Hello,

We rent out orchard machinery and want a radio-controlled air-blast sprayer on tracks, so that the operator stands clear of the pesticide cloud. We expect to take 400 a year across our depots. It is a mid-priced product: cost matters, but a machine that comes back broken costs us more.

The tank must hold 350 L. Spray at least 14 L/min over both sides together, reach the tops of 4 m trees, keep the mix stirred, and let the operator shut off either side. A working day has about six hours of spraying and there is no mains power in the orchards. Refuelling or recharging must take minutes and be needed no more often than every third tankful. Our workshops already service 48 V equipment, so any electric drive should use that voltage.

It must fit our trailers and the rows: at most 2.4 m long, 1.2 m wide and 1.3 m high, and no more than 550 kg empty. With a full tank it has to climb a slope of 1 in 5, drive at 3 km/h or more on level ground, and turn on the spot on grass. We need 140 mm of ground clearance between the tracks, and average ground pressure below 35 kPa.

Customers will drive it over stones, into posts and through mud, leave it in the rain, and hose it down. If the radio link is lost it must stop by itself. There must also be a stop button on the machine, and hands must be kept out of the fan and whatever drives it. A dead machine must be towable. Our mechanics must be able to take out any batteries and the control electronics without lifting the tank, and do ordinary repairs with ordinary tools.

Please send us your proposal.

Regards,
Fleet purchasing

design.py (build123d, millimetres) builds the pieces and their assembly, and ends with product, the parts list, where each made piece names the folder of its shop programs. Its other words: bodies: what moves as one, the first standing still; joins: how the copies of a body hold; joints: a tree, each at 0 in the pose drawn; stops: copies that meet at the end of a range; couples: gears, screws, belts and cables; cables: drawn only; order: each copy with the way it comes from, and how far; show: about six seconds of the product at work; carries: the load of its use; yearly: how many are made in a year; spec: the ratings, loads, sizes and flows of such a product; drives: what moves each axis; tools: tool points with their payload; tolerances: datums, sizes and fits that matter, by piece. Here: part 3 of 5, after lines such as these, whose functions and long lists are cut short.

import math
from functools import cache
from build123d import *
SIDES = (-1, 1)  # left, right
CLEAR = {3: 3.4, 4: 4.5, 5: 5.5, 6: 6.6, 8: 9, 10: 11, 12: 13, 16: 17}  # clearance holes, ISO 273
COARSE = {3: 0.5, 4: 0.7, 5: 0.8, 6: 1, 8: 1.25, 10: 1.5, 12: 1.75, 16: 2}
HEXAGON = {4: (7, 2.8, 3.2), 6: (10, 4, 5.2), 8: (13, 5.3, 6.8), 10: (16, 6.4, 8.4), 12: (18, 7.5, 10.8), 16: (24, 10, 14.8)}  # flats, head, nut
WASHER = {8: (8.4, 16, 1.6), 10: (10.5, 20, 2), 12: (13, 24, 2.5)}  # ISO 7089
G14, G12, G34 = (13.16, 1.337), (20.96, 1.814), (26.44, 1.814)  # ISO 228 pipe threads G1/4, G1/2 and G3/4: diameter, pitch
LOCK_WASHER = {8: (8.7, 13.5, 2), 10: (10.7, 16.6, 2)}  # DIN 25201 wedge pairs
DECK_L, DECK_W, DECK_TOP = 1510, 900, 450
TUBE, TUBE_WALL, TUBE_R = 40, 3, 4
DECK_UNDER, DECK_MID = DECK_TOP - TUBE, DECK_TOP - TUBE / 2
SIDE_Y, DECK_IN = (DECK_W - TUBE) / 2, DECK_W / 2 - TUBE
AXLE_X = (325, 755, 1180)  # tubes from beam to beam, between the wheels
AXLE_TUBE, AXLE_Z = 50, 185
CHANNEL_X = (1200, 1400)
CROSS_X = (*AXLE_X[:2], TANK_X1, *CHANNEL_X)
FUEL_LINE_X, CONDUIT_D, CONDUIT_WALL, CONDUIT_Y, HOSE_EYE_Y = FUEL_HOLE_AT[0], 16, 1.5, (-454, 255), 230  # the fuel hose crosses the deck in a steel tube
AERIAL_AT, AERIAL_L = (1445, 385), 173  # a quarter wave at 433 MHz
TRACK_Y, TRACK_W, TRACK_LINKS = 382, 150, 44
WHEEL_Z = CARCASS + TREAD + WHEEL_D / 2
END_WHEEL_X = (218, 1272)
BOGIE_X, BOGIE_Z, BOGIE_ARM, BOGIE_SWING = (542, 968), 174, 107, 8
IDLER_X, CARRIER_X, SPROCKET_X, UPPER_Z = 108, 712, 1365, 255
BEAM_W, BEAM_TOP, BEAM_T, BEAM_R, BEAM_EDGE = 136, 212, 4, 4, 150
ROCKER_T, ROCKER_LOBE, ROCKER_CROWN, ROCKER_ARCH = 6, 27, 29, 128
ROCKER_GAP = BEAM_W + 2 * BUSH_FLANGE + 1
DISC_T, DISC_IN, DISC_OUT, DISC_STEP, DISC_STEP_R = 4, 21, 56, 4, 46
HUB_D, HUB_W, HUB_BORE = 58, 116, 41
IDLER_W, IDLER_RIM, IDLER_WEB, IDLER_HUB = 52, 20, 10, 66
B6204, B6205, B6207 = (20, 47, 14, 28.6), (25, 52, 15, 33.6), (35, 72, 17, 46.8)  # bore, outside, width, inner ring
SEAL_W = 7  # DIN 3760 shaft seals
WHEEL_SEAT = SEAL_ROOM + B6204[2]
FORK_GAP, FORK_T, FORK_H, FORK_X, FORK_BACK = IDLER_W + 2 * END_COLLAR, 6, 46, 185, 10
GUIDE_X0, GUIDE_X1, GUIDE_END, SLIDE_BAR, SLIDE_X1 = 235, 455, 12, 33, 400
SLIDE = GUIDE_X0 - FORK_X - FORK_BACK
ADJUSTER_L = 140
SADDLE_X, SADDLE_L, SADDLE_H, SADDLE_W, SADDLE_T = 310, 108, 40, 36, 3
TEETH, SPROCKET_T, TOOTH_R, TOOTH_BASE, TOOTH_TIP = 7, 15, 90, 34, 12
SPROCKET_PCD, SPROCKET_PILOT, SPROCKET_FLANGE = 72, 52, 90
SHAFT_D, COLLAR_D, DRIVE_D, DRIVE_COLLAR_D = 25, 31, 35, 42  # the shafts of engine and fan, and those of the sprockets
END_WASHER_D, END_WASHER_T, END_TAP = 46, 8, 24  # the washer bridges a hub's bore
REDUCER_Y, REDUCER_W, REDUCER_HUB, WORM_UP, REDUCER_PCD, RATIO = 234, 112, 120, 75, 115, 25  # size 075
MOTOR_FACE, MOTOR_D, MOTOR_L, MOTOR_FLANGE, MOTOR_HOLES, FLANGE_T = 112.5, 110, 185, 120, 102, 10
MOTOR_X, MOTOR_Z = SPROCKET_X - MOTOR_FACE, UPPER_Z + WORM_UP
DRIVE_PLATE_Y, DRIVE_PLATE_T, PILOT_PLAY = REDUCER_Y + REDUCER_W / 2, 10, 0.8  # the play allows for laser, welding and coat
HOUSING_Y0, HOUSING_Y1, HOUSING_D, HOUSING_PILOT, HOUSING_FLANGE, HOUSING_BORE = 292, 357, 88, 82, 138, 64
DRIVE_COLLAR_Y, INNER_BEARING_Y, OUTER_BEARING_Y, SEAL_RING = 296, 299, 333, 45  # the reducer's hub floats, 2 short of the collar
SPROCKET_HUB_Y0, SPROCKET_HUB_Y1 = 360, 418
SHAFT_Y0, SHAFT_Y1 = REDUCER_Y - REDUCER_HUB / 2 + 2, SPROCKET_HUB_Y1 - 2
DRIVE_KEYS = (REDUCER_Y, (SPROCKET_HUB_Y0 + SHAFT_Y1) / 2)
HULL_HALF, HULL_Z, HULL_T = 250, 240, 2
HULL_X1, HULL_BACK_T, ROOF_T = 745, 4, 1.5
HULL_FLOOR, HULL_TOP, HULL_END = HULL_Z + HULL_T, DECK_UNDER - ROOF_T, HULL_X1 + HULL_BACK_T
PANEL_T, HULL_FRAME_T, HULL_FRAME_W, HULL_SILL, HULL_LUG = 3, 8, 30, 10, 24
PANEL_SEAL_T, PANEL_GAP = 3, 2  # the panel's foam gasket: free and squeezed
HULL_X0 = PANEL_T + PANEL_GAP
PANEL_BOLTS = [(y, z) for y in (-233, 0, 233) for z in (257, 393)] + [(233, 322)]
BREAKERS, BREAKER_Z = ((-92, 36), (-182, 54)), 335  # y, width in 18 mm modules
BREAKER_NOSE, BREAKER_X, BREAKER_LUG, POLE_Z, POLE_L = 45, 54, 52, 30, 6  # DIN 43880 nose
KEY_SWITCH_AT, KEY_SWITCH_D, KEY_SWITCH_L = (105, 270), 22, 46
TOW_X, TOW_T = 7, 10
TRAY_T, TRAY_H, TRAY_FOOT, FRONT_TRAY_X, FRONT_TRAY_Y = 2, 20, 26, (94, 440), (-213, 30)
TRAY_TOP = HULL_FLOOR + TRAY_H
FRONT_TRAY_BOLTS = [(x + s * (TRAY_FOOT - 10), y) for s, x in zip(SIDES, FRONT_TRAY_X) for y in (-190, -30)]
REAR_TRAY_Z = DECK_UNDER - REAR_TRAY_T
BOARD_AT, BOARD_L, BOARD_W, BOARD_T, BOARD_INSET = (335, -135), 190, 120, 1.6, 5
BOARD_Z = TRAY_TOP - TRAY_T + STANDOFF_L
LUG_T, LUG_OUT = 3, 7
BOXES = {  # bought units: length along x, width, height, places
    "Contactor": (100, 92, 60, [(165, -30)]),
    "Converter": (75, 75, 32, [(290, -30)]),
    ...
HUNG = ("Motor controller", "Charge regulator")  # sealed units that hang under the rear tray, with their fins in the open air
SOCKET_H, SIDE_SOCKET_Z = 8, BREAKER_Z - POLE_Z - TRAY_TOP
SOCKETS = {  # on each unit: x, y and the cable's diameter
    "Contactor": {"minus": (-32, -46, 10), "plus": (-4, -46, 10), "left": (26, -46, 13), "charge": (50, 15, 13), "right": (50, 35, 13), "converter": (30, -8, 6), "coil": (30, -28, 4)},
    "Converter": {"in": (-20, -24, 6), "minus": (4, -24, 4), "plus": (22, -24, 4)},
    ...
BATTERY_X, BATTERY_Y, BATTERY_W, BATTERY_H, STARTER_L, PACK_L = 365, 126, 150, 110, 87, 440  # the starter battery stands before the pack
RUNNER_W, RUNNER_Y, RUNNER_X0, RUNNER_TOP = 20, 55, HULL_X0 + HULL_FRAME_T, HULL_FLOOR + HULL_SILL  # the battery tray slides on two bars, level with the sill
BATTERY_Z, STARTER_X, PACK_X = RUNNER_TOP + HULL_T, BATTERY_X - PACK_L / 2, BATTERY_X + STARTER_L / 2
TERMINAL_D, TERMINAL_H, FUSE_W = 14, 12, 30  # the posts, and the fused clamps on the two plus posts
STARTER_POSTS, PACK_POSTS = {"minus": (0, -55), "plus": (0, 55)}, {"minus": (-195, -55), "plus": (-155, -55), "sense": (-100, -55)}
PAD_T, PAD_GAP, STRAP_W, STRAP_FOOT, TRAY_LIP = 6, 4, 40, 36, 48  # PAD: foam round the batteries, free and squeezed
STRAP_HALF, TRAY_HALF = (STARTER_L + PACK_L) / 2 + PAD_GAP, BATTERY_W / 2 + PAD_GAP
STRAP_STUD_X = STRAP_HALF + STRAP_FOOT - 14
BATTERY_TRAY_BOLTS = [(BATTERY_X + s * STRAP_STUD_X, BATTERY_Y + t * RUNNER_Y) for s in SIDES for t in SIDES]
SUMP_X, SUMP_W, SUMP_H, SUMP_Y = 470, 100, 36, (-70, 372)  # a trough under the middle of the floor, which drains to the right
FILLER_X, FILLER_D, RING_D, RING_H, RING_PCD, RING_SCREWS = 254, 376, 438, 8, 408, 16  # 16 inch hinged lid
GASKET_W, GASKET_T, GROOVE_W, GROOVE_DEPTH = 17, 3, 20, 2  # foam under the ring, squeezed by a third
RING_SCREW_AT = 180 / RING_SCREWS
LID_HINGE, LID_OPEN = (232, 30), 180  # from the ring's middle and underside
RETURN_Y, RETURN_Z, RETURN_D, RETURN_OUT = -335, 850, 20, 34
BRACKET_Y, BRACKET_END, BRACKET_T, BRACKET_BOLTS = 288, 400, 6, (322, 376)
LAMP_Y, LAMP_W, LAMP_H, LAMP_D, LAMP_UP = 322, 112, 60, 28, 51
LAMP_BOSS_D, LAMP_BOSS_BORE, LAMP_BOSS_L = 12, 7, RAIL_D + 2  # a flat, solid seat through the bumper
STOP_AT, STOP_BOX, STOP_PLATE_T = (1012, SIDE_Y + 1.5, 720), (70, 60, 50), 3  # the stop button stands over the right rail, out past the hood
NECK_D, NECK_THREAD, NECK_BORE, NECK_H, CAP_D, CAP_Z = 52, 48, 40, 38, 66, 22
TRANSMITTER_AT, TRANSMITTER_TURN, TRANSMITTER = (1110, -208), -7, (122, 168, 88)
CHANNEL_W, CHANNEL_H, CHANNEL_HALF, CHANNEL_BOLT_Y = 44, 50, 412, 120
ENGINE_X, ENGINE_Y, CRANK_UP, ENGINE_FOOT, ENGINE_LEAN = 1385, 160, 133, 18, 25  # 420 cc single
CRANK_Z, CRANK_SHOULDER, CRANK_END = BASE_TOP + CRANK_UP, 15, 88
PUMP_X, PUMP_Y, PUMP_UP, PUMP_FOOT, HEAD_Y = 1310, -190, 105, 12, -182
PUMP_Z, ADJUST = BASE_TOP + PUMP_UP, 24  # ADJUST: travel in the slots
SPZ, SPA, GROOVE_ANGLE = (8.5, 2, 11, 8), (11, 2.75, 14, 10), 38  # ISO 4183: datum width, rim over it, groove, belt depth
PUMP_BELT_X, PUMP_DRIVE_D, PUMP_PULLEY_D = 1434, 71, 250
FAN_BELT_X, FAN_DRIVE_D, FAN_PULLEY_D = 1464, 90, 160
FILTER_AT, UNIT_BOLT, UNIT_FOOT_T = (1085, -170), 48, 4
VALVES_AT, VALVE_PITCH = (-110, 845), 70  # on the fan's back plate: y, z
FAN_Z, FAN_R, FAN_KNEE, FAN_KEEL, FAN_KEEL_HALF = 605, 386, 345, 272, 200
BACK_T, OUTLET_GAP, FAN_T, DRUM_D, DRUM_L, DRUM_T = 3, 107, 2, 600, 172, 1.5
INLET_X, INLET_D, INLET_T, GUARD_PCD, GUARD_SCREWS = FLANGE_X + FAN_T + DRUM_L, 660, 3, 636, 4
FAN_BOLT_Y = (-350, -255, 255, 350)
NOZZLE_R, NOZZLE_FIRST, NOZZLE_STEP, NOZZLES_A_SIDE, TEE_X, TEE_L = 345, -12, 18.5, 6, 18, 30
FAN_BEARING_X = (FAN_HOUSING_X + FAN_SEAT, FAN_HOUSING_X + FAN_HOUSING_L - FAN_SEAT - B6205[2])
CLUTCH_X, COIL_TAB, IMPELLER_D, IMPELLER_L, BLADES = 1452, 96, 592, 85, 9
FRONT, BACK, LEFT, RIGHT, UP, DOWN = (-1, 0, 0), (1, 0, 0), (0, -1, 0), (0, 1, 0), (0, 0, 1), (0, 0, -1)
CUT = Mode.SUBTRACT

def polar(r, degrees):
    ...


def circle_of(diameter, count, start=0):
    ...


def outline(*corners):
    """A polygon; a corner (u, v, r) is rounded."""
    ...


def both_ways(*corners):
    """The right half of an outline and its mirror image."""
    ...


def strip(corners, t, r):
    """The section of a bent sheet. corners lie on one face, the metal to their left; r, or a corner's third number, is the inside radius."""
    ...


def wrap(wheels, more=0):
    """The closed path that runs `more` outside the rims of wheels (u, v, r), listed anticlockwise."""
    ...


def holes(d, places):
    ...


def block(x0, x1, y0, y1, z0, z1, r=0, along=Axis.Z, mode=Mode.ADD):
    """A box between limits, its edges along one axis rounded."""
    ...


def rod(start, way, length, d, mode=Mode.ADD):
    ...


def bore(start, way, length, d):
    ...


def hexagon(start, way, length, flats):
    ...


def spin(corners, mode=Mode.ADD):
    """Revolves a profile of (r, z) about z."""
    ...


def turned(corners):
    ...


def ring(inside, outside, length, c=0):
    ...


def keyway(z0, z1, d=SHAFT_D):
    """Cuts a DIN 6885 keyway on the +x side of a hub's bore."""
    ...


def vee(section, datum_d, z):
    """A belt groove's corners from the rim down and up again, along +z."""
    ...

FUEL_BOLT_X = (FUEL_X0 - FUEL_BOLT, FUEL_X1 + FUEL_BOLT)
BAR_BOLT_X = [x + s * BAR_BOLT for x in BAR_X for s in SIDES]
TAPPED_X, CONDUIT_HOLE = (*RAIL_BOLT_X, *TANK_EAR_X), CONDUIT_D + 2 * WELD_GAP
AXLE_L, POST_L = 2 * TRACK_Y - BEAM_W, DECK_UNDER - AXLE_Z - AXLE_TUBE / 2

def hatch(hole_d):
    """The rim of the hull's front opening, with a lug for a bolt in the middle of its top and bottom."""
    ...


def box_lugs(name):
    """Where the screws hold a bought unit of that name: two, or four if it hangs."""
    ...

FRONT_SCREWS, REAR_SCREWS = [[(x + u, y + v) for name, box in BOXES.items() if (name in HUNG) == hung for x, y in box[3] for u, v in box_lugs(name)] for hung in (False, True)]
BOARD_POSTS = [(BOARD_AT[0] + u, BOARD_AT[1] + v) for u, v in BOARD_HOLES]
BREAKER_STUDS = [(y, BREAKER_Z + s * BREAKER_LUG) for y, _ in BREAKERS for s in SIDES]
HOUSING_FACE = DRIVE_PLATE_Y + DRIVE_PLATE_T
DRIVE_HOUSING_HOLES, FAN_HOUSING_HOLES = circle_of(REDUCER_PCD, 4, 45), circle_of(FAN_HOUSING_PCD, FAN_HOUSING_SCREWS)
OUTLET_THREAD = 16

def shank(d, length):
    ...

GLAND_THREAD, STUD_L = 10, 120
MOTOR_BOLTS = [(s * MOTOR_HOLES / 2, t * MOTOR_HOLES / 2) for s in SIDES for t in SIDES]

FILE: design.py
def make_gauge():
    with BuildPart() as gauge:
        rod((0, 0, 0), UP, 12, 10)
        rod((0, -12, 33), RIGHT, 24, 50)
        bore((0, -12, 33), RIGHT, 2, 43)
    return gauge.part


def make_cock_lever():
    with BuildPart() as lever:
        rod((0, 0, 0), UP, 10, 12)
        block(-8, 58, -8, 8, 10, 16, 6)
    return lever.part


def v_belt(section, wheels):
    """Lies in x, y, on the datum circles of its wheels."""
    width, over, _, depth = section
    half = lambda down: width / 2 + (over - down) * math.tan(math.radians(GROOVE_ANGLE / 2))
    path = wrap(wheels)
    point, way = path.position_at(0), path.tangent_at(0)
    out = way.cross(Vector(UP))
    out = out if out.dot(point - path.center()) > 0 else -out
    with BuildPart() as belt:
        with BuildSketch(Plane(point, x_dir=out, z_dir=way)):
            Polygon((over, -half(0)), (over, half(0)), (over - depth, half(depth)), (over - depth, -half(depth)), align=None)
        sweep(path=path)
    return belt.part


def make_pump_belt():
    return v_belt(SPZ, [(PUMP_Y, PUMP_Z, PUMP_PULLEY_D / 2), (ENGINE_Y, CRANK_Z, PUMP_DRIVE_D / 2)])


def make_fan_belt():
    return v_belt(SPA, [(0, FAN_Z, FAN_PULLEY_D / 2), (ENGINE_Y, CRANK_Z, FAN_DRIVE_D / 2)])


CLUTCH_L, COIL_Z, COIL_R = FAN_BEARING_X[0] - CLUTCH_X, 24, 49


def make_clutch_pulley():
    """Pulley, armature and keyed hub, drawn engaged."""
    groove = vee(SPA, FAN_PULLEY_D, FAN_BELT_X - CLUTCH_X)
    rim, nose = groove[0][0], B6205[3] / 2 - 0.2
    with BuildPart() as pulley:
        spin([(SHAFT_D / 2, 0), (rim, 0, 1), *groove, (rim, COIL_Z - 1), (21, COIL_Z - 1), (21, CLUTCH_L - 4), (nose, CLUTCH_L - 3), (nose, CLUTCH_L), (SHAFT_D / 2, CLUTCH_L)])
        keyway(0, CLUTCH_L)
    return pulley.part


def make_clutch_coil():
    """Its arm, screwed to the back plate, keeps it from turning."""
    face = DECK_L - CLUTCH_X
    with BuildPart() as coil:
        spin([(21.05, COIL_Z), (COIL_R, COIL_Z), (COIL_R, CLUTCH_L - 5), (21.05, CLUTCH_L - 5)])
        block(-11, 11, 40, 74, COIL_Z + 6, COIL_Z + 9)
        block(-11, 11, 71, 74, COIL_Z + 6, face)
        block(-11, 11, 71, COIL_TAB + 11, face - 3, face)
        bore((0, COIL_TAB, face), DOWN, 3, CLEAR[6])
    return coil.part


def make_impeller():
    nose, mid = B6205[3] / 2 - 0.2, 52
    with BuildPart() as blade:
        loft([Plane((r, 0, mid), x_dir=(0, *polar(1, pitch)), z_dir=BACK) * outline((-chord / 2, -1), (chord / 2, -1), (chord / 2, 1), (-chord / 8, 7, chord), (-chord / 2, 1))
              for r, chord, pitch in ((72, 62, 46), (180, 100, 33), (IMPELLER_D / 2 - 4, 104, 25))])
    with BuildPart() as impeller:
        spin([(SHAFT_D / 2, 0), (nose, 0), (nose, 3), (26, 6), (26, 18), (88, 18, 4), (88, IMPELLER_L, 4), (SHAFT_D / 2, IMPELLER_L)])
        with PolarLocations(0, BLADES):
            add(blade.part)
        spin([(34, 18), (62, 18), (62, IMPELLER_L - 12), (34, IMPELLER_L - 12)], CUT)
        keyway(0, IMPELLER_L)
    return impeller.part


GUARD_WIRE, GUARD_PITCH, GUARD_EYE, GUARD_EYE_T = 3, 13, 20, 5.5
OUTLET_PITCH, OUTLET_RINGS, OUTLET_FIRST = 11, 24, 43.5  # ISO 13857: slots of 8 mm, 40 mm before the blades


def make_fan_guard():
    """Wire rings on eight spokes; four spokes end in eyes."""
    with BuildPart() as guard:
        add([Solid.make_torus(r, GUARD_WIRE / 2, Plane((0, 0, 5.5))) for r in range(DRUM_D // 2 - 2, 50, -GUARD_PITCH)])
        add([Solid.make_cylinder(2.5, DRUM_D / 2 - 20, Plane((*polar(34, a), 2.6), z_dir=(*polar(1, a), 0))) for a in range(0, 360, 45)])
        rod((0, 0, 1), UP, 3, 96)
        for x, y in circle_of(GUARD_PCD, GUARD_SCREWS):
            rod((x, y, 0), UP, GUARD_EYE_T, GUARD_EYE)
            bore((x, y, 0), UP, 6, CLEAR[6])
    return guard.part


def make_outlet_guard():
    """Keeps an arm in the outlet from the impeller."""
    with BuildPart() as guard:
        for r in (OUTLET_FIRST + k * OUTLET_PITCH for k in reversed(range(OUTLET_RINGS))):  # the rings' wire is drawn square
            rod((0, 0, 1), DOWN, GUARD_WIRE, 2 * r + GUARD_WIRE)
            bore((0, 0, 1), DOWN, GUARD_WIRE, 2 * r - GUARD_WIRE)
        for a in range(0, 360, 45):
            rod((*polar(OUTLET_FIRST - 1, a), 2.6), (*polar(1, a), 0), DRUM_D / 2 + 9 - OUTLET_FIRST, 5)
            rod((*polar(DRUM_D / 2 + 9, a), 0), UP, GUARD_EYE_T, 14)
    return guard.part


NOZZLE_STEM, NOZZLE_OUT, NOZZLE_REACH, NOZZLE_TIP = 10, 38, 40, 1.2


def make_nozzle():
    """Its G1/4 stem passes through the flange along +z; the jet points along +x."""
    with BuildPart() as nozzle:
        rod((0, 0, NOZZLE_STEM), DOWN, 50, G14[0])
        hexagon((0, 0, 0), DOWN, 10, 19)
        hexagon((0, 0, -13), DOWN, 12, 17)
        rod((0, -11, -NOZZLE_OUT), RIGHT, 22, 22)
        rod((0, 0, -NOZZLE_OUT), BACK, NOZZLE_REACH, 16)
        hexagon((NOZZLE_REACH - 12, 0, -NOZZLE_OUT), BACK, 8, 17)
        bore((0, 0, NOZZLE_STEM), DOWN, 50, 6)
        bore((0, 0, -NOZZLE_OUT), BACK, NOZZLE_REACH, 6)
    return nozzle.part


def make_nozzle_cap():
    return turned([(3, 0), (9.5, 0, 1), (9.5, 16, 2), (NOZZLE_TIP / 2, 16), (NOZZLE_TIP / 2, 13), (3, 13)])


def tee(ends):
    with BuildPart() as fitting:
        rod((0, 0, 0), UP, TEE_X + 8, 18)
        for way in ends:
            rod((0, 0, TEE_X), way, TEE_L, 15)
        bore((0, 0, 0), UP, 11, G14[0])
        bore((0, 0, 0), UP, TEE_X, 7)
        for way in ends:
            bore((0, 0, TEE_X), way, TEE_L, 7)
    return fitting.part


def make_nozzle_tee():
    return tee((LEFT, RIGHT))


def make_nozzle_elbow():
    return tee((RIGHT,))


VALVE_OUT, VALVE_DEPTH = 30, 32


def make_section_valves():
    """Two motor ball valves on one manifold, with a pressure switch at its end; it hangs on the back plate (x = 0)."""
    with BuildPart() as valves:
        rod((-VALVE_DEPTH, -85, 0), RIGHT, 150, 36)
        hexagon((-VALVE_DEPTH, 65, 0), RIGHT, 10, 24)
        rod((-VALVE_DEPTH, 75, 0), RIGHT, 28, 22)
        block(-LUG_T, 0, -VALVE_PITCH - 14, VALVE_PITCH + 14, 30, 60, 6, Axis.X)
        for s in SIDES:
            y = s * VALVE_PITCH / 2
            block(-54, 0, y - 24, y + 24, -22, 56, 6)
            block(-60, -2, y - 28, y + 28, 56, 104, 9)
            rod((-VALVE_DEPTH, y, 0), DOWN, VALVE_OUT, 16)
            bore((-VALVE_DEPTH, y, 0), DOWN, VALVE_OUT, 9)
            bore((0, s * (VALVE_PITCH + 4), 45), FRONT, LUG_T, CLEAR[6])
        bore((-VALVE_DEPTH, -85, 0), RIGHT, 140, 11)
    return valves.part


FILTER_PORTS, FILTER_BARB, SUCTION_D = (174, 229), 60, (25, 31)  # SUCTION_D: the hoses in and out, of 19 and 25 bore


def foot_plate(half_width):
    block(-UNIT_BOLT - 9, UNIT_BOLT + 9, -half_width, half_width, 0, UNIT_FOOT_T, 6)
    for s in SIDES:
        bore((s * UNIT_BOLT, 0, 0), UP, UNIT_FOOT_T, CLEAR[6])


def make_suction_filter():
    with BuildPart() as strainer:
        foot_plate(24)
        spin([(0, 4), (32, 4), (35, 150), (39, 150), (39, 252, 8), (0, 252)])
        for z, d in zip(FILTER_PORTS, SUCTION_D):
            rod((0, 0, z), LEFT, FILTER_BARB, d)
        bore((0, 0, 14), UP, 230, 56)
        for z, d in zip(FILTER_PORTS, SUCTION_D):
            bore((0, 0, z), LEFT, FILTER_BARB, d - 6)
    return strainer.part


ELBOW_OUT, ELBOW_L = 22, 50
STOP_VALVE, DRAIN_VALVE = (G34, 0, 20, 16.5), (G12, 50, 15, 12.5)  # thread, nipple, port, ball's radius


def make_angle_valve(pipe_thread, nipple, port, r):
    """A full-bore brass valve: its thread along -z, the hose union along +x."""
    middle = nipple + ELBOW_OUT
    with BuildPart() as valve:
        rod((0, 0, 2 - OUTLET_THREAD), UP, OUTLET_THREAD + middle, pipe_thread[0])
        hexagon((0, 0, nipple), UP, 7, port + 10)
        rod((0, 0, middle), BACK, ELBOW_L, port + 5)
        hexagon((26, 0, middle), BACK, 16, port + 14)
        with Locations((0, 0, middle)):
            Sphere(r + 3)
            Sphere(r + 0.05, mode=CUT)
        bore((0, 0, -OUTLET_THREAD), UP, OUTLET_THREAD + middle, port)
        bore((0, 0, middle), BACK, ELBOW_L, port)
        bore((0, 0, middle), UP, r + 4, 7.1)
    return valve.part


def make_valve_ball(port, r):
    """With its stem and wing; a quarter turn shuts its angled port."""
    with BuildPart() as ball:
        Sphere(r)
        rod((0, 0, 0), UP, r + 6, 7)
        block(-11, 11, -3.5, 3.5, r + 3.5, r + 9, 3)
        bore((0, 0, port / 2), DOWN, r + port, port - 0.4)
        bore((0, 0, 0), BACK, r, port - 0.8)
    return ball.part


RETURN_ELBOW_X, RETURN_TAIL = 14, 50


def make_return_elbow():
    """Its socket is crimped on the pipe, which ends at the origin; the hose tail points down."""
    with BuildPart() as elbow:
        rod((-18, 0, 0), BACK, RETURN_ELBOW_X + 32, 28)
        rod((-16, 0, 0), BACK, 6, 32)
        rod((RETURN_ELBOW_X, 0, 0), DOWN, RETURN_TAIL, RETURN_D)
        bore((0, 0, 0), FRONT, 18, RETURN_D)
        bore((0, 0, 0), BACK, RETURN_ELBOW_X + 8, 15)
        bore((RETURN_ELBOW_X, 0, 0), DOWN, RETURN_TAIL, 14)
    return elbow.part


# ---------------------------------------------------------------- bought units: lid, lamps, fuel, electrics

RING_NECK, LID_Z, LID_D = 30, RING_H, RING_D - 6
RING_SEAT, RIB_HALF, RIB_TOP, HUB_R = 4.8, 31, 47, 58


def make_lid_ring():
    x, z = LID_HINGE
    r = FILLER_D / 2 - 0.5
    with BuildPart() as filler:
        spin([(r - 14, -RING_NECK), (r, -RING_NECK), (r, 0), (RING_D / 2, 0), (RING_D / 2, RING_H, 2), (r - 5, RING_H), (r - 5, 5 - RING_NECK), (r - 14, 5 - RING_NECK)])
        block(RING_D / 2 - 12, x + 32, -50, 50, 0, 8, 6)
        spin(ring(RING_PCD - GROOVE_W, RING_PCD + GROOVE_W, GROOVE_DEPTH), CUT)
        block(x - 12, x + 12, -30, 30, 4, z)
        rod((x, -30, z), RIGHT, 60, 24)
        bore((x, -30, z), RIGHT, 60, 8)
        for u, v in circle_of(RING_PCD, RING_SCREWS, RING_SCREW_AT):
            bore((u, v, 0), UP, RING_H, 4.6)
            bore((u, v, RING_SEAT), UP, RING_H, 10)
    return filler.part


def make_ring_gasket():
    """Drawn at its free thickness; the ring's screws pass through it."""
    with BuildPart() as gasket:
        with BuildSketch():
            Circle((RING_PCD + GASKET_W) / 2)
            Circle((RING_PCD - GASKET_W) / 2, mode=CUT)
            holes(4.2, circle_of(RING_PCD, RING_SCREWS, RING_SCREW_AT))
        extrude(amount=GASKET_T)
    return gasket.part


def make_lid():
    """A shallow dome with three grip ribs. The bought lid's twist lock, lip seal and vent are left off"""
    r = LID_D / 2
    with BuildPart() as lid:
        with BuildSketch(Plane.XZ):
            with BuildLine():
                Polyline((0, LID_Z + 15), (r - 40, LID_Z), (r, LID_Z), (r, LID_Z + 5), (r - 12, LID_Z + 7))
                ThreePointArc((r - 12, LID_Z + 7), (r / 2, LID_Z + 17), (0, LID_Z + 21))
                Line((0, LID_Z + 21), (0, LID_Z + 15))
            make_face()
        revolve(axis=Axis.Z)
        front = outline((40, LID_Z + 12), (r - 10, LID_Z + 4), (r - 22, LID_Z + 20, 10), (140, RIB_TOP - 6, 200), (40, RIB_TOP))
        side = outline((56, LID_Z + 17), (r - 14, LID_Z + 4), (r - 18, RIB_TOP - 6, 10), (130, RIB_TOP + 8, 100))
        extrude(Rot(Z=180) * (Plane.XZ * front), RIB_HALF + 6, both=True)
        for a in (-56, 56):
            extrude(Rot(Z=a) * (Plane.XZ * side), RIB_HALF / 2, both=True)
        block(10 - r, 36 - r, -RIB_HALF, RIB_HALF, LID_Z + 9, RIB_TOP, mode=CUT)
        add(make_lid_arm(), mode=CUT)
    return lid.part


@cache
def make_lid_arm():
    x, z = LID_HINGE
    with BuildPart() as arm:
        extrude(Plane.XY.offset(z - 6) * outline((-HUB_R - 8, -36, 24), (110, -30), (170, -48), (x, -48), (x, 48), (170, 48), (110, 30), (-HUB_R - 8, 36, 24)), RIB_TOP - z + 6)
        rod((x, -48, z), RIGHT, 96, 2 * (RIB_TOP - z))
        block(x - 20, x + 20, -30.3, 30.3, 0, RIB_TOP, mode=CUT)
        bore((x, -50, z), RIGHT, 100, 8.3)
        for s in SIDES:
            block(-45, 15, *sorted((s * 24, s * 40)), z + 1, RIB_TOP - 6, mode=CUT)
    return arm.part


def make_hinge_pin():
    return turned([(0, 0), (4, 0, 0.8), (4, 90, 0.8), (0, 90)])


def make_strainer():
    r, z = FILLER_D / 2 - 6.5, 5 - RING_NECK
    with BuildPart() as basket:
        spin([(0, -230), (r - 45, -230), (r - 10, z), (r, z), (r, z + 3), (r - 12, z + 3), (r - 47, -228), (0, -228)])
        for x, y in circle_of(200, 8):
            bore((x, y, -230), UP, 2, 60)  # mesh panels
    return basket.part


LAMP_FORK, LAMP_PIVOT, LAMP_STUD = 17, 13, LAMP_BOSS_L + 9


def make_lamp_body():
    """It shines along -x; the origin is the seat of its bracket."""
    half, z0, z1 = LAMP_W / 2, LAMP_UP - LAMP_H / 2, LAMP_UP + LAMP_H / 2
    with BuildPart() as body:
        block(-22, LAMP_D - 22, -half, half, z0, z1, 6, Axis.X)
        block(-28, -20, -half, half, z1 - 4, z1)
        for y in range(-45, 46, 10):  # cooling fins, which run on over the top
            block(-8, LAMP_D - 10, y - 1.5, y + 1.5, z0 + 6, z1 + 2, 5, Axis.Y)
        block(-22, -20, 4 - half, half - 4, z0 + 4, z1 - 4, 3, Axis.X, CUT)
        block(-8, 6, 2 - LAMP_FORK, LAMP_FORK - 2, LAMP_PIVOT - 6, z0 + 2, 2, Axis.Y)
        bore((0, -LAMP_FORK, LAMP_PIVOT), RIGHT, 2 * LAMP_FORK, 5)
    return body.part


def make_lamp_lens():
    with BuildPart() as lens:
        block(-24, -20, 4 - LAMP_W / 2, LAMP_W / 2 - 4, LAMP_UP - LAMP_H / 2 + 4, LAMP_UP + LAMP_H / 2 - 4, 3, Axis.X)
    return lens.part


def make_lamp_bracket():
    with BuildPart() as bracket:
        extrude(Plane.YZ * strip(both_ways((-LAMP_FORK, LAMP_UP - LAMP_H / 2), (-LAMP_FORK, 0)), 2, 2), 11, both=True)
        rod((0, -LAMP_FORK, LAMP_PIVOT), RIGHT, 2 * LAMP_FORK, 5)
        for s in SIDES:
            hexagon((0, s * LAMP_FORK, LAMP_PIVOT), (0, s, 0), 4, 8)
        shank(6, LAMP_STUD)
    return bracket.part

def make_fuel_cap():
    top, r = NECK_H - CAP_Z, CAP_D / 2
    with BuildPart() as cap:
        spin([(NECK_THREAD / 2, 0), (r, 0), (r, top + 2), (r - 4, top + 8), (r - 4, top + 16, 2), (r - 9, top + 16), (r - 9, top + 12), (0, top + 12), (0, top), (NECK_THREAD / 2, top)])
        for x, y in circle_of(CAP_D, 8):
            rod((x, y, 2), UP, top - 2, 7)
    return cap.part


def make_fuel_gauge():
    return turned([(0, 0), (CAP_D / 2 - 9, 0), (CAP_D / 2 - 9, 4), (10, 6), (0, 6)])


def make_fuel_tap():
    with BuildPart() as tap:
        shank(10, 8)
        hexagon((0, 0, 0), UP, 20, 15)
        rod((0, 0, 20), UP, 16, 8)
        block(-3, 3, 6, 20, 6, 16)
        bore((0, 0, -8), UP, 44, 4.5)
    return tap.part


def make_hood_knob():
    with BuildPart() as knob:
        spin([(0, 0), (22, 0), (22, 4, 2), (0, 4)])
        block(-20, 20, -4, 4, 3, 9, 3)
        shank(6, 16)
    return knob.part


def battery(length, posts):
    with BuildPart() as case:
        block(-length / 2, length / 2, -BATTERY_W / 2, BATTERY_W / 2, 0, BATTERY_H)
        fillet(case.edges(), 3)
        for x, y in posts.values():
            rod((x, y, BATTERY_H), UP, TERMINAL_H, TERMINAL_D)
    return case.part


def make_battery():
    return battery(PACK_L, PACK_POSTS)


def make_starter_battery():
    return battery(STARTER_L, STARTER_POSTS)


def make_terminal_fuse():
    with BuildPart() as fuse:
        block(-FUSE_W / 2, FUSE_W / 2, -FUSE_W / 2, FUSE_W / 2, 0, TERMINAL_H, 3)
        bore((0, 0, 0), UP, TERMINAL_H, TERMINAL_D)
    return fuse.part


def make_strap_pad():
    """Lines the strap, whose underside is z = 0; drawn at its free thickness."""
    with BuildPart() as pad:
        extrude(Plane.XZ * strip(both_ways((STRAP_HALF, -BATTERY_H / 2), (STRAP_HALF, 0)), PAD_T, 1), STRAP_W / 2, both=True)
    return pad.part


def make_tray_pad():
    """On a lip of the battery tray (z = 0); drawn at its free thickness."""
    with BuildPart() as pad:
        block(10 - STRAP_HALF, STRAP_HALF - 10, -STRAP_W / 2, STRAP_W / 2, 0, PAD_T)
    return pad.part


def make_panel_gasket():
    """Drawn at its free thickness; the steel collars in its holes, which set the squeeze, are left off"""
    with BuildPart() as gasket:
        extrude(hatch(CLEAR[8]), PANEL_SEAL_T)
    return gasket.part


def make_aerial():
    """A rubber whip on a stud, M16 x 1.5."""
    return turned([(0, -GLAND_THREAD), (8, -GLAND_THREAD), (8, 0), (14, 0), (14, 8, 2), (6, 20), (4, AERIAL_L, 2), (0, AERIAL_L)])


def socket_seat(name, port):
    """Where a socket stands on its unit, and the way it points: those on the unit's edge are in its side."""
    (length, width, high, _), (x, y, _) = BOXES[name], SOCKETS[name][port]
    way = BACK if x == length / 2 else LEFT if y == -width / 2 else UP
    return Vector(x, y, high if way == UP else SIDE_SOCKET_Z), Vector(way)


def control_unit(name, grooves=0, deep=10):
    length, width, high, _ = BOXES[name]
    with BuildPart() as unit:
        block(-length / 2, length / 2, -width / 2, width / 2, 0, high, 4)
        for k in range(grooves):
            y = (k - (grooves - 1) / 2) * (width - 8) / grooves
            block(-length / 2, length / 2, y - 4, y + 4, high - deep, high, mode=CUT)
        for x, y in box_lugs(name):
            block(*sorted((0, x + math.copysign(6, x))), y - 10, y + 10, 0, LUG_T, 3)
            bore((x, y, 0), UP, LUG_T, CLEAR[4])
        for port, (_, _, d) in SOCKETS[name].items():
            seat, way = socket_seat(name, port)
            rod(seat - way * deep, way, deep + SOCKET_H, d + 6)
    return unit.part


def make_contactor():
    return control_unit("Contactor")


def make_converter():
    return control_unit("Converter", 5)


def make_receiver():
    return control_unit("Receiver")


def make_motor_controller():
    return control_unit("Motor controller", 9, 30)


def make_charge_regulator():
    return control_unit("Charge regulator", 13, 40)


BREAKER_FRONT = 68


def breaker(width):
    """Its back, with the four terminals, is at x = 0; its lugs lie on the back of the panel."""
    panel = PANEL_T - BREAKER_X
    with BuildPart() as body:
        block(-42, 0, -width / 2, width / 2, -41, 41)
        block(-BREAKER_FRONT, 0, -width / 2, width / 2, -BREAKER_NOSE / 2, BREAKER_NOSE / 2, 2, Axis.Y)
        block(panel, panel + LUG_T, -8, 8, -BREAKER_LUG - 6, BREAKER_LUG + 6)
        for s in SIDES:
            bore((panel, 0, s * BREAKER_LUG), BACK, LUG_T, CLEAR[4])
            for t in SIDES:
                rod((0, t * width / 4, s * POLE_Z), BACK, POLE_L, width / 3)
        add(toggle(width), mode=CUT)
    return body.part


def toggle(width):
    with BuildPart() as lever:
        for y in range(9 - width // 2, width // 2, 18):
            block(-BREAKER_FRONT - 8, 12 - BREAKER_FRONT, y - 5, y + 5, -10, 6)
            rod((14 - BREAKER_FRONT, y - 7, -2), RIGHT, 14, 20)  # its drum in the case
        block(-BREAKER_FRONT - 14, -BREAKER_FRONT - 6, 1 - width / 2, width / 2 - 1, -12, -3, 2, Axis.Y)
    return lever.part


def make_control_breaker():
    return breaker(BREAKERS[0][1])


def make_main_breaker():
    return breaker(BREAKERS[1][1])


def make_control_toggle():
    return toggle(BREAKERS[0][1])


def make_main_toggle():
    return toggle(BREAKERS[1][1])


def make_key_switch():
    """Its barrel passes through the panel (z = 0), with a lock nut behind."""
    with BuildPart() as switch:
        spin([(0, -KEY_SWITCH_L), (KEY_SWITCH_D / 2, -KEY_SWITCH_L), (KEY_SWITCH_D / 2, 0), (15, 0), (15, 8, 3), (0, 8)])
    return switch.part


def make_switch_key():
    """With its hanging tag."""
    with BuildPart() as key:
        extrude(Plane.YZ * outline((-5, 8), (5, 8), (5, 16), (14, 22, 5), (14, 44, 9), (-14, 44, 9), (-14, 22, 5), (-5, 16)), 2, both=True)
        extrude(Plane.YZ * outline((-10, 30), (-10, 42), (-26, 52, 3), (-66, 66, 4), (-72, 42, 4), (-30, 28, 3)), 1, both=True)
    return key.part


def make_stop_box():
    length, width, high = STOP_BOX
    with BuildPart() as box:
        foot_plate(20)
        block(-length / 2, length / 2, -width / 2, width / 2, 0, high, 6)
    return box.part


def make_stop_button():
    return turned([(0, 0), (11, 0), (11, 14), (20, 16), (20, 26, 5), (0, 28)])


CATCH_Y, FINGER_PITCH = 48, 20


def make_transmitter():
    """A tapered case with a rim, under a guard frame that has a hand hole in each side."""
    length, width, high = TRANSMITTER
    guard = high + 66
    section = lambda z, more, r: Plane.XY.offset(z) * outline(*both_ways((length / 2 + more, -width / 2 - more, r), (length / 2 + more, width / 2 + more, r)))
    with BuildPart() as case:
        loft([section(0, 0, 16), section(high, 3, 18)])
        extrude(section(high, 7, 20), 12)
        loft([section(high + 12, 5, 19), section(guard, 14, 22)])
        extrude(section(guard - 10, 18, 22), 10)
        loft([section(high + 12, -3, 12), section(guard + 1, 4, 14)], mode=CUT)
        for plane, half in ((Plane.XZ, length / 2 - 6), (Plane.YZ, width / 2 - 14)):
            extrude(plane * outline(*both_ways((half - 16, high + 17, 8), (half + 4, guard - 19, 6))), width, both=True, mode=CUT)
        block(-8, 34, -width / 2 - 5, 12 - width / 2, 0, 42, mode=CUT)
        rod((13, 13 - width / 2, 20), LEFT, 9, 15)  # charging socket
        for s in SIDES:  # a frame round each catch
            block(-length / 2 - 7, -length / 2, s * CATCH_Y - 15, s * CATCH_Y + 15, high - 9, high + 17, 3, Axis.X)
        dip = [(width / 2 - 16, guard), (width / 2 - 50, guard - 12, 30)]  # the front rail sags between its posts
        extrude(Plane.YZ.offset(-length / 2 - 18) * outline(*both_ways(dip[0], (width / 2 - 16, guard - 19), (width / 2 - 50, guard - 26, 30))), 12)
        extrude(Plane.YZ.offset(-length / 2 - 19) * outline(*both_ways(*dip)), 24, mode=CUT)
        for k in range(-2, 3):  # finger grooves
            bore((-length / 2 - 19, k * FINGER_PITCH, guard - 34), BACK, 24, FINGER_PITCH + 2)
    return case.part


def make_sticks():
    """The transmitter's panel with its two joysticks and a row of switches."""
    length, width, high = TRANSMITTER
    with BuildPart() as panel:
        block(-length / 2 + 6, length / 2 - 6, -width / 2 + 6, width / 2 - 6, high + 12, high + 15, 12)
        for s in SIDES:
            with Locations((-14, s * 52, high + 15)):
                Cone(16, 8, 10, align=(Align.CENTER, Align.CENTER, Align.MIN))
            rod((-14, s * 52, high + 15), UP, 34, 12)
        for k in (-1, 0, 1):
            hexagon((-14, k * 20, high + 15), UP, 4, 9)
            rod((-14, k * 20, high + 15), UP, 18, 3)
    return panel.part


def make_catch():
    with BuildPart() as catch:
        block(-5, 0, -12, 12, -6, 14, 2, Axis.X)
    return catch.part


# ---------------------------------------------------------------- where each copy stands, what it moves with, and how it goes in

PLACES, BODIES, JOINS, JOINTS, COUPLES, STOPS = {}, {"frame": []}, [], [], [], []
SIDE_NAME = {-1: "left", 1: "right"}


def at(x, y, z, axis=UP, ref=None):
    """A place whose z lies along axis and whose x lies along ref."""
    return Plane((x, y, z), x_dir=ref or (RIGHT if axis[0] else BACK), z_dir=axis).location


def flip(way):
    return tuple(-v for v in way)


def place(name, where, body="frame"):
    PLACES.setdefault(name, []).append(where)
    BODIES.setdefault(body, []).append(copy := f"{name}-{len(PLACES[name])}")
    return copy


def join(how, copy, *others):
    JOINS.extend([copy, other, how] for other in others)


def put(copies, way=None, travel=60, **more):
    return {"put": [copies] if isinstance(copies, str) else list(copies), **({"from": way, "travel": travel} if way else {}), **more}


def group(name, steps, way=None, travel=60, **more):
    """Builds the steps aside, and puts them in as one."""
    return [{"group": name, "steps": steps}, put("@" + name, way, travel, **more)]


def hinge(name, on, point, axis, **more):
    JOINTS.append({"name": name, "type": "hinge", "on": on, "moves": name, "at": point, "axis": axis, **more})


def screw_in(name, points, way, travel=60, body="frame", then=()):
    """Screws, nuts or washers that seat at the points and come from one way; then: the rest of their path, outward."""
    copies = [place(name, at(*p, way), body) for p in points]
    return put(copies, path=[tuple(travel * v for v in way), *then]) if then else put(copies, way, travel)


def bolt_through(bolt, nut, points, way, grip, body="frame", travel=70, nut_travel=20):
    """Bolts that seat at the points, with nuts behind the grip."""
    return [screw_in(bolt, points, way, travel, body), screw_in(nut, [tuple(Vector(p) - Vector(way) * grip) for p in points], flip(way), nut_travel, body)]


def locked(bolt, d, points, way, travel=60, body="frame", then=()):
    """Bolts on wedge lock washers."""
    seats = [tuple(Vector(p) + Vector(way) * LOCK_WASHER[d][2]) for p in points]
    return [screw_in(f"Lock washer M{d}", points, way, 20, body, then), screw_in(bolt, seats, way, travel, body, then)]


def fix(name, how, to, points, way, travel=15):
    """Nuts, sleeves and the like, fixed in a piece before it goes in."""
    step = screw_in(name, points, way, travel)
    join(how, to, *step["put"])
    return step


def studs(name, to, points, way):
    """Flush studs, pressed in from the far face of a sheet."""
    pressed = [place(name, at(*p, way)) for p in points]
    join("press", to, *pressed)
    return put(pressed, flip(way), 20)


def chassis():
    """MAG welded in a jig, then powder coated."""
    sides = [place("Left tube", Pos(0, -SIDE_Y, DECK_MID)), place("Right tube", at(0, SIDE_Y, DECK_MID, DOWN))]
    ends = [place("Front tube", at(TUBE / 2, DECK_W / 2, DECK_MID, UP, LEFT)), place("Rear tube", at(DECK_L - TUBE / 2, -DECK_W / 2, DECK_MID, UP, RIGHT))]
    cross = [place("Bearer tube" if x in CHANNEL_X else "Cross tube", at(x, -DECK_IN, DECK_MID, UP, RIGHT)) for x in CROSS_X]
    for tube in sides:
        join("weld", tube, *ends, *cross)
    axles = [place("Axle tube", at(x, -AXLE_L / 2, AXLE_Z, UP, RIGHT)) for x in AXLE_X]
    posts = [place("Post", at(x, s * (HULL_HALF + TUBE / 2), DECK_UNDER, BACK, DOWN)) for x in AXLE_X[:2] for s in SIDES]
    for k, post in enumerate(posts):
        join("weld", post, cross[k // 2], axles[k // 2])
    pan, back, frame = place("Hull pan", Pos()), place("Hull back", at(HULL_X1, 0, 0, BACK)), place("Hull frame", at(HULL_X0, 0, 0, BACK))
    roof, tray, tow = place("Hull roof", Pos(0, 0, HULL_TOP)), place("Rear tray", Pos(0, 0, REAR_TRAY_Z)), place("Tow lug", at(TOW_X, 0, HULL_Z, LEFT))
    runners = [place("Tray runner", Pos(RUNNER_X0, BATTERY_Y + s * RUNNER_Y, RUNNER_TOP - HULL_SILL / 2)) for s in SIDES]
    join("weld", pan, frame, back, tow, roof, *runners, *posts)
    join("weld", roof, frame, back, ends[0], *cross[:2])
    join("weld", tray, *cross[1:3])
    join("weld", tow, axles[0])
    sleeve = lambda tube, points, way: fix("Crush sleeve", "weld", tube, points, way, TUBE + 10)
    steps = [put(sides[0]), put([*ends, *cross], RIGHT), put(sides[1], RIGHT),
             *[fix("Tapped sleeve", "weld", tube, [(x, s * SIDE_Y, DECK_UNDER) for x in TAPPED_X], UP, TUBE + 10) for s, tube in zip(SIDES, sides)],
             fix("Drain sleeve", "weld", sides[1], [(SUMP_X, DECK_IN, DECK_MID)], RIGHT, TUBE + 10),
             *[sleeve(tube, [(x, s * CHANNEL_BOLT_Y, DECK_UNDER) for s in SIDES], UP) for x, tube in zip(CHANNEL_X, cross[3:])],
             sleeve(sides[0], [(x, -DECK_IN, DECK_MID) for x in (*FUEL_BOLT_X, *BAR_BOLT_X)], LEFT), sleeve(ends[1], [(DECK_L - TUBE, y, DECK_MID) for y in FAN_BOLT_Y], BACK),
             sleeve(ends[0], [(TUBE, s * y, DECK_MID) for s in SIDES for y in BRACKET_BOLTS], FRONT)]
    eye, conduit = place("Hose eye", at(FUEL_LINE_X, HOSE_EYE_Y, DECK_MID, LEFT)), place("Fuel conduit", at(FUEL_LINE_X, CONDUIT_Y[0], DECK_MID, RIGHT))
    join("weld", eye, cross[2], conduit)
    join("weld", conduit, sides[0])
    steps += [put(eye, BACK), put(conduit, LEFT, DECK_W)]
    steps += [*group("hull", [put(pan), put(runners, UP), put(frame, FRONT), put(back, BACK), put(roof, UP), put(tow, DOWN)], DOWN),
              *group("rear tray", [put(tray), fix("Clinch nut M4", "press", tray, [(x, y, DECK_UNDER) for x, y in REAR_SCREWS], UP)], DOWN), put(posts, DOWN), put(axles, DOWN)]
    for s in SIDES:
        y, out = s * TRACK_Y, (0, s, 0)
        plate = place("Drive plate", at(SPROCKET_X, s * (DRIVE_PLATE_Y + DRIVE_PLATE_T / 2) + DRIVE_PLATE_T / 2, UPPER_Z, LEFT))
        join("weld", plate, axles[2], cross[4], ends[1])
        beam = place("Track beam", Pos(0, y, 0))
        bosses = [place("Pivot boss", at(x, y - BEAM_W / 2, BOGIE_Z, RIGHT)) for x in BOGIE_X]
        guide, end = place("Guide tube", Pos(GUIDE_X0, y, UPPER_Z)), place("Guide end", at(GUIDE_X1, y, UPPER_Z, BACK))
        saddles = [place("Guide saddle", at(SADDLE_X, y + t * TUBE / 2, BEAM_TOP, UP, (t, 0, 0))) for t in SIDES]
        ears = [place("Carrier post", at(CARRIER_X, y + t * (FORK_GAP + FORK_T) / 2 + FORK_T / 2, UPPER_Z, LEFT)) for t in SIDES]
        ribs = [place("Beam rib", Pos(x, y, AXLE_Z - AXLE_TUBE / 2)) for x in AXLE_X]
        join("weld", beam, *ribs, *bosses, *saddles, *ears, *axles)
        join("weld", guide, end, *saddles)
        steps += [put(plate, out, 180), *group(f"{SIDE_NAME[s]} beam", [put(beam), put(ribs, DOWN, 130), put(bosses, out, 150), put(saddles + ears, UP), put(guide, UP), put(end, BACK)], out)]
    plate = place("Deck plate", Pos(0, 0, DECK_TOP))
    join("weld", plate, *sides, *cross[2:], ends[1])
    return steps + [put(plate, UP)]


def bearing(name, where, fixed, turning, shaft, housing):
    """Its inner ring goes with the body `fixed`, its outer ring with `turning`."""
    rings = [place(f"{name} inner", where, fixed), place(f"{name} outer", where, turning)]
    join("press", rings[1], housing)
    if shaft:
        join("press", rings[0], shaft)
    return rings


def wheel(name, kind, x, z, s, on):
    """A wheel with its two bearings, seals, spacer and bushes, built aside."""
    y = s * TRACK_Y
    width, spacer = (IDLER_W, "Idler spacer") if kind == "Idler" else (HUB_W, "Wheel spacer")
    hub = place(kind if kind == "Idler" else f"{kind} hub", at(x, y, z, RIGHT), name)
    steps, tread = [put(hub)], hub
    if kind != "Idler":
        for t in SIDES:
            tread = place(f"{kind} disc", at(x, y + t * DISC_IN, z, (0, t, 0)), name)
            join("weld", tread, hub)
            steps.append(put(tread, (0, t, 0)))
    for t in SIDES:
        way = (0, t, 0)
        bush = place("Bogie bush" if kind == "Road" else "End bush", at(x, y + t * width / 2, z, way), on)
        seal = place("Wheel seal", at(x, y + t * (width / 2 - SEAL_W), z, way), name)
        join("press", seal, hub)
        steps += [put(bearing("Wheel bearing", at(x, y + t * (width / 2 - WHEEL_SEAT), z, way), on, name, bush, hub), way, 30), put(seal, way, 15), put(bush, way, 30)]
        if t < 0:
            steps.append(put(place(spacer, at(x, y - width / 2 + WHEEL_SEAT, z, RIGHT), on), RIGHT, width))
    hinge(name, on, (x, y, z), RIGHT)
    COUPLES.append({"follows": name, "drive": f"{SIDE_NAME[s]} sprocket", "between": [tread, f"Sprocket-{(s + 3) // 2}"], "belt": f"Track-{(s + 3) // 2}"})
    return steps


def axle_nuts(x, z, s, grip, body):
    """Washer, nut and a domed lock nut on the outer side."""
    y, out = TRACK_Y + grip / 2, (0, s, 0)
    return [screw_in(name, [(x, s * (y + stack), z)], out, 40, body) for name, stack in (("Axle washer", 0), ("Axle nut", WASHER[12][2]), ("Dome nut", WASHER[12][2] + HEXAGON[12][2]))]


def axle(bolt, x, z, s, grip, body="frame"):
    return [screw_in(bolt, [(x, s * (TRACK_Y - grip / 2), z)], (0, -s, 0), grip + 40, body), *axle_nuts(x, z, s, grip, body)]


def running_gear(s):
    side, y, out, steps = SIDE_NAME[s], s * TRACK_Y, (0, s, 0), []
    for x, end in zip(END_WHEEL_X, ("front", "rear")):
        name = f"{side} {end} wheel"
        steps += [*group(name, wheel(name, "End", x, WHEEL_Z, s, "frame"), DOWN, 130), *axle("End axle", x, WHEEL_Z, s, BEAM_W)]
    for k, (x, end) in enumerate(zip(BOGIE_X, ("front", "rear"))):
        bogie, grip = f"{side} {end} bogie", ROCKER_GAP + 2 * ROCKER_T
        hinge(bogie, "frame", (x, y, BOGIE_Z), RIGHT, range=[-BOGIE_SWING, BOGIE_SWING], holds_by="load")
        for t in SIDES:
            bush = place("Pivot bush", at(x, y + t * BEAM_W / 2, BOGIE_Z, (0, t, 0)))
            join("press", bush, f"Pivot boss-{s + 2 + k}")
            steps.append(put(bush, (0, t, 0), 30))
        steps.append(put(place("Pivot sleeve", at(x, y - ROCKER_GAP / 2, BOGIE_Z, RIGHT), bogie), out, 160))
        steps += [put(place("Rocker", at(x, y + t * (ROCKER_GAP + ROCKER_T) / 2 + ROCKER_T / 2, BOGIE_Z, LEFT), bogie), (0, t, 0), 20) for t in SIDES]
        steps += bolt_through("Pivot bolt", "Pivot nut", [(x, y + s * grip / 2, BOGIE_Z)], out, grip, bogie, 180, 40)
        for n, t in enumerate(SIDES):
            name = f"{side} road wheel {2 * k + n + 1}"
            steps += [*group(name, wheel(name, "Road", x + t * BOGIE_ARM, WHEEL_Z, s, bogie), DOWN, 130), *axle("Bogie axle", x + t * BOGIE_ARM, WHEEL_Z, s, grip, bogie)]
            STOPS.append({"joint": bogie, "at": -t * BOGIE_SWING, "between": [f"Bogie bush-{len(PLACES['Bogie bush'])}", f"Track beam-{(s + 3) // 2}"]})

    name, grip = f"{side} carrier roller", FORK_GAP + 2 * FORK_T
    steps += group(name, wheel(name, "Idler", CARRIER_X, UPPER_Z, s, "frame"), path=[(0, 0, 35), (150, 0, 0), (0, s * 200, 0)])
    steps += [screw_in("Carrier stud", [(CARRIER_X, y + s * (grip / 2 + 25), UPPER_Z)], out, STUD_L + 10), screw_in("Stud nut", [(CARRIER_X, y - s * grip / 2, UPPER_Z)], flip(out), 24)]
    steps += axle_nuts(CARRIER_X, UPPER_Z, s, grip, "frame")

    slide, adjuster, lock, name = f"{side} idler slide", f"{side} adjuster", f"{side} lock nut", f"{side} idler"
    turns = math.ceil(SLIDE / COARSE[12]) * 360
    back, bar = place("Fork back", at(FORK_X, y, UPPER_Z, BACK), slide), place("Slide bar", Pos(FORK_X + FORK_BACK, y, UPPER_Z), slide)
    cheeks = [place("Fork cheek", at(IDLER_X, y + t * (FORK_GAP + FORK_T) / 2 + FORK_T / 2, UPPER_Z, LEFT), slide) for t in SIDES]
    join("weld", back, bar, *cheeks)
    steps += group(slide, [put(back), put(bar, BACK), put(cheeks, FRONT), *group(name, wheel(name, "Idler", IDLER_X, UPPER_Z, s, slide), FRONT, 100),
                           *axle("Idler axle", IDLER_X, UPPER_Z, s, grip, slide)], FRONT, 420)
    on_thread = {"type": "screw", "at": (GUIDE_X1, y, UPPER_Z), "axis": BACK, "pitch": COARSE[12]}
    JOINTS.append({"name": adjuster, "on": "frame", "moves": adjuster, **on_thread, "range": [0, turns], "after": {lock: 360}})
    JOINTS.append({"name": lock, "on": adjuster, "moves": lock, **on_thread, "range": [0, 1800]})
    screw, nut = place("Adjuster screw", at(SLIDE_X1 + ADJUSTER_L, y, UPPER_Z, BACK), adjuster), place("Adjuster nut", at(GUIDE_X1 + GUIDE_END, y, UPPER_Z, BACK), lock)
    # The slide also goes 40 forward as a track stretches; the range ends where the new track is tight
    JOINTS.append({"name": slide, "type": "slide", "on": "frame", "moves": slide, "at": (GUIDE_X0, y, UPPER_Z), "axis": BACK, "range": [0, SLIDE],
                   "after": {adjuster: turns}, "holds_by": [screw, bar]})  # the track's tension keeps the bar on the screw
    return steps + group(adjuster, [put(screw), put(nut, FRONT, 90)], path=[(72, 0, 0), (0, s * 150, 0)])


def end_bolt(point, way, body):
    """A thick washer and a locked bolt clamp a keyed hub against the shaft's collar."""
    return [screw_in("End washer", [point], way, 20, body), *locked("End bolt", 10, [tuple(Vector(point) + Vector(way) * END_WASHER_T)], way, 33, body)]


def track_drive(s):
    side, out = SIDE_NAME[s], (0, s, 0)
    body, motor = f"{side} sprocket", f"{side} motor"
    on_axis = lambda y: at(SPROCKET_X, s * y, UPPER_Z, out)
    ring_at = lambda points, y: [(SPROCKET_X + u, s * y, UPPER_Z + v) for u, v in points]
    hinge(body, "frame", (SPROCKET_X, s * TRACK_Y, UPPER_Z), LEFT)
    hinge(motor, "frame", (MOTOR_X, s * REDUCER_Y, MOTOR_Z), BACK)
    housing = place("Drive housing", on_axis(HOUSING_FACE))
    shaft, seal = place("Drive shaft", on_axis(SHAFT_Y0), body), place("Shaft seal", on_axis(HOUSING_Y1 - SEAL_W))
    inner, outer = [bearing("Drive bearing", on_axis(y), body, "frame", shaft, housing) for y in (INNER_BEARING_Y, OUTER_BEARING_Y)]
    join("press", seal, housing)
    unit = [put(housing), put(inner, flip(out), 30), put(shaft, flip(out), 130), put(place("Drive spacer", on_axis(INNER_BEARING_Y + B6207[2]), body), out, 110), put(outer, out, 90),
            put(place("Seal sleeve", on_axis(OUTER_BEARING_Y + B6207[2]), body), out, 70), put(seal, out, 70), put([place("Drive key", on_axis(y), body) for y in DRIVE_KEYS], BACK)]

    face = at(MOTOR_X, s * REDUCER_Y, MOTOR_Z, BACK, (0, 0, s))
    worm, gear = place("Worm", face, motor), place("Worm wheel", on_axis(REDUCER_Y), body)
    gear_motor = [put([place("Reducer case", Pos(SPROCKET_X, s * REDUCER_Y, UPPER_Z)), worm, gear]),
                  put([place("Motor stator", face), place("Motor rotor", face, motor), place("Motor brake", face)], FRONT),
                  *locked("Motor screw", 8, [(MOTOR_X - FLANGE_T, s * REDUCER_Y + y, MOTOR_Z + z) for y, z in MOTOR_BOLTS], FRONT, 30)]
    COUPLES.append({"follows": motor, "drive": body, "ratio": RATIO, "between": [worm, gear], "unit": True})

    sprocket = [put(place("Sprocket hub", on_axis(SPROCKET_HUB_Y0), body)), put(place("Sprocket", on_axis(TRACK_Y - SPROCKET_T / 2), body), out),
                *locked("Sprocket screw", 8, ring_at(circle_of(SPROCKET_PCD, 4, 45), TRACK_Y + SPROCKET_T / 2), out, 40, body)]
    return [*group(f"{side} drive shaft", unit, out, 280), *group(f"{side} gear motor", gear_motor, path=[(0, -s * 120, 0), (480, 0, 0)]),
            *locked("Reducer bolt", 8, ring_at(DRIVE_HOUSING_HOLES, HOUSING_FACE + FLANGE_T), out),
            *group(body, sprocket, out, 100), *end_bolt((SPROCKET_X, s * SPROCKET_HUB_Y1, UPPER_Z), out, body),
            put(place("Track", at(0, s * TRACK_Y, 0, LEFT)), in_place="wound")]


def unit_at(name, copy=0):
    x, y = BOXES[name][3][copy]
    return at(x, y, REAR_TRAY_Z, DOWN) if name in HUNG else Pos(x, y, TRAY_TOP)


def units(hung):
    return [place(name, unit_at(name, k)) for name, box in BOXES.items() if (name in HUNG) == hung for k in range(len(box[3]))]


def drawer(name, tray, bed, screw, bolts, steps, **way_in):
    """A tray is fitted out on the bench, goes in over the sill, and is bolted from under the hull."""
    nuts = fix("Clinch nut M6", "press", tray, [(x, y, bed + TRAY_T) for x, y in bolts], UP)
    return [*group(name, [put(tray), nuts, *steps], **way_in), screw_in(screw, [(x, y, HULL_Z) for x, y in bolts], DOWN)]


def control_tray():
    tray, under = place("Front tray", Pos(0, 0, HULL_FLOOR)), TRAY_TOP - TRAY_T
    return drawer("control tray", tray, HULL_FLOOR, "Screw M6x12", FRONT_TRAY_BOLTS, [
        fix("Clinch nut M4", "press", tray, [(x, y, under) for x, y in FRONT_SCREWS], DOWN), studs("Standoff", tray, [(x, y, under) for x, y in BOARD_POSTS], UP),
        put(units(hung=False), UP), screw_in("Unit screw", [(x, y, TRAY_TOP + LUG_T) for x, y in FRONT_SCREWS], UP, 80),
        put(place("Relay board", Pos(*BOARD_AT, BOARD_Z)), UP), screw_in("Board screw", [(x, y, BOARD_Z + BOARD_T) for x, y in BOARD_POSTS], UP)],
        path=[(0, 0, HULL_LUG + 1), (-HULL_X1, 0, 0)])


def battery_tray():
    tray, top = place("Battery tray", Pos(BATTERY_X, BATTERY_Y, RUNNER_TOP)), BATTERY_Z + BATTERY_H
    pads = [place("Tray pad", at(BATTERY_X, BATTERY_Y + s * TRAY_HALF, RUNNER_TOP + TRAY_LIP - STRAP_W / 2, (0, -s, 0))) for s in SIDES]
    strap, pad = place("Battery strap", Pos(BATTERY_X, BATTERY_Y, BATTERY_Z)), place("Strap pad", Pos(BATTERY_X, BATTERY_Y, top + PAD_GAP))
    join("glue", tray, *pads)
    join("glue", pad, strap)
    feet = [(BATTERY_X + s * STRAP_STUD_X, BATTERY_Y) for s in SIDES]
    steps = [studs("Stud M6", tray, [(x, y, RUNNER_TOP) for x, y in feet], UP), put(pads, UP)]
    for name, fuse, x, (u, v) in (("Battery", "Terminal fuse", PACK_X, PACK_POSTS["plus"]), ("Starter battery", "Starter fuse", STARTER_X, STARTER_POSTS["plus"])):
        steps += [put(cell := place(name, Pos(x, BATTERY_Y, BATTERY_Z)), UP, 130), fix(fuse, "clamp", cell, [(x + u, BATTERY_Y + v, top)], UP, 40)]
    steps += [*group("strap", [put(strap), put(pad, DOWN, 130)], UP, 130), screw_in("Nut M6", [(x, y, BATTERY_Z + HULL_T) for x, y in feet], UP, 130)]
    return drawer("battery tray", tray, RUNNER_TOP, "Screw M6x20", BATTERY_TRAY_BOLTS, steps, way=FRONT, travel=HULL_X1)


def front_panel():
    """Breakers and key switch come away with it, on the slack of their leads."""
    panel, gasket, switch = place("Front panel", at(0, 0, 0, BACK)), place("Panel gasket", at(PANEL_T, 0, 0, BACK)), at(0, *KEY_SWITCH_AT, FRONT, LEFT)
    join("glue", gasket, panel)
    steps = [put(panel), studs("Stud M4", panel, [(0, y, z) for y, z in BREAKER_STUDS], BACK), put(gasket, BACK),
             *[put([place(f"{kind} {part}", Pos(BREAKER_X, y, BREAKER_Z)) for part in ("breaker", "toggle")], BACK) for kind, (y, _) in zip(("Control", "Main"), BREAKERS)],
             screw_in("Nut M4", [(PANEL_T + LUG_T, y, z) for y, z in BREAKER_STUDS], BACK),
             put([place("Key switch", switch), place("Switch key", switch)], FRONT), screw_in("Switch nut", [(PANEL_T, *KEY_SWITCH_AT)], BACK)]
    return [*group("front panel", steps, FRONT, 80), screw_in("Panel bolt", [(0, y, z) for y, z in PANEL_BOLTS], FRONT)]
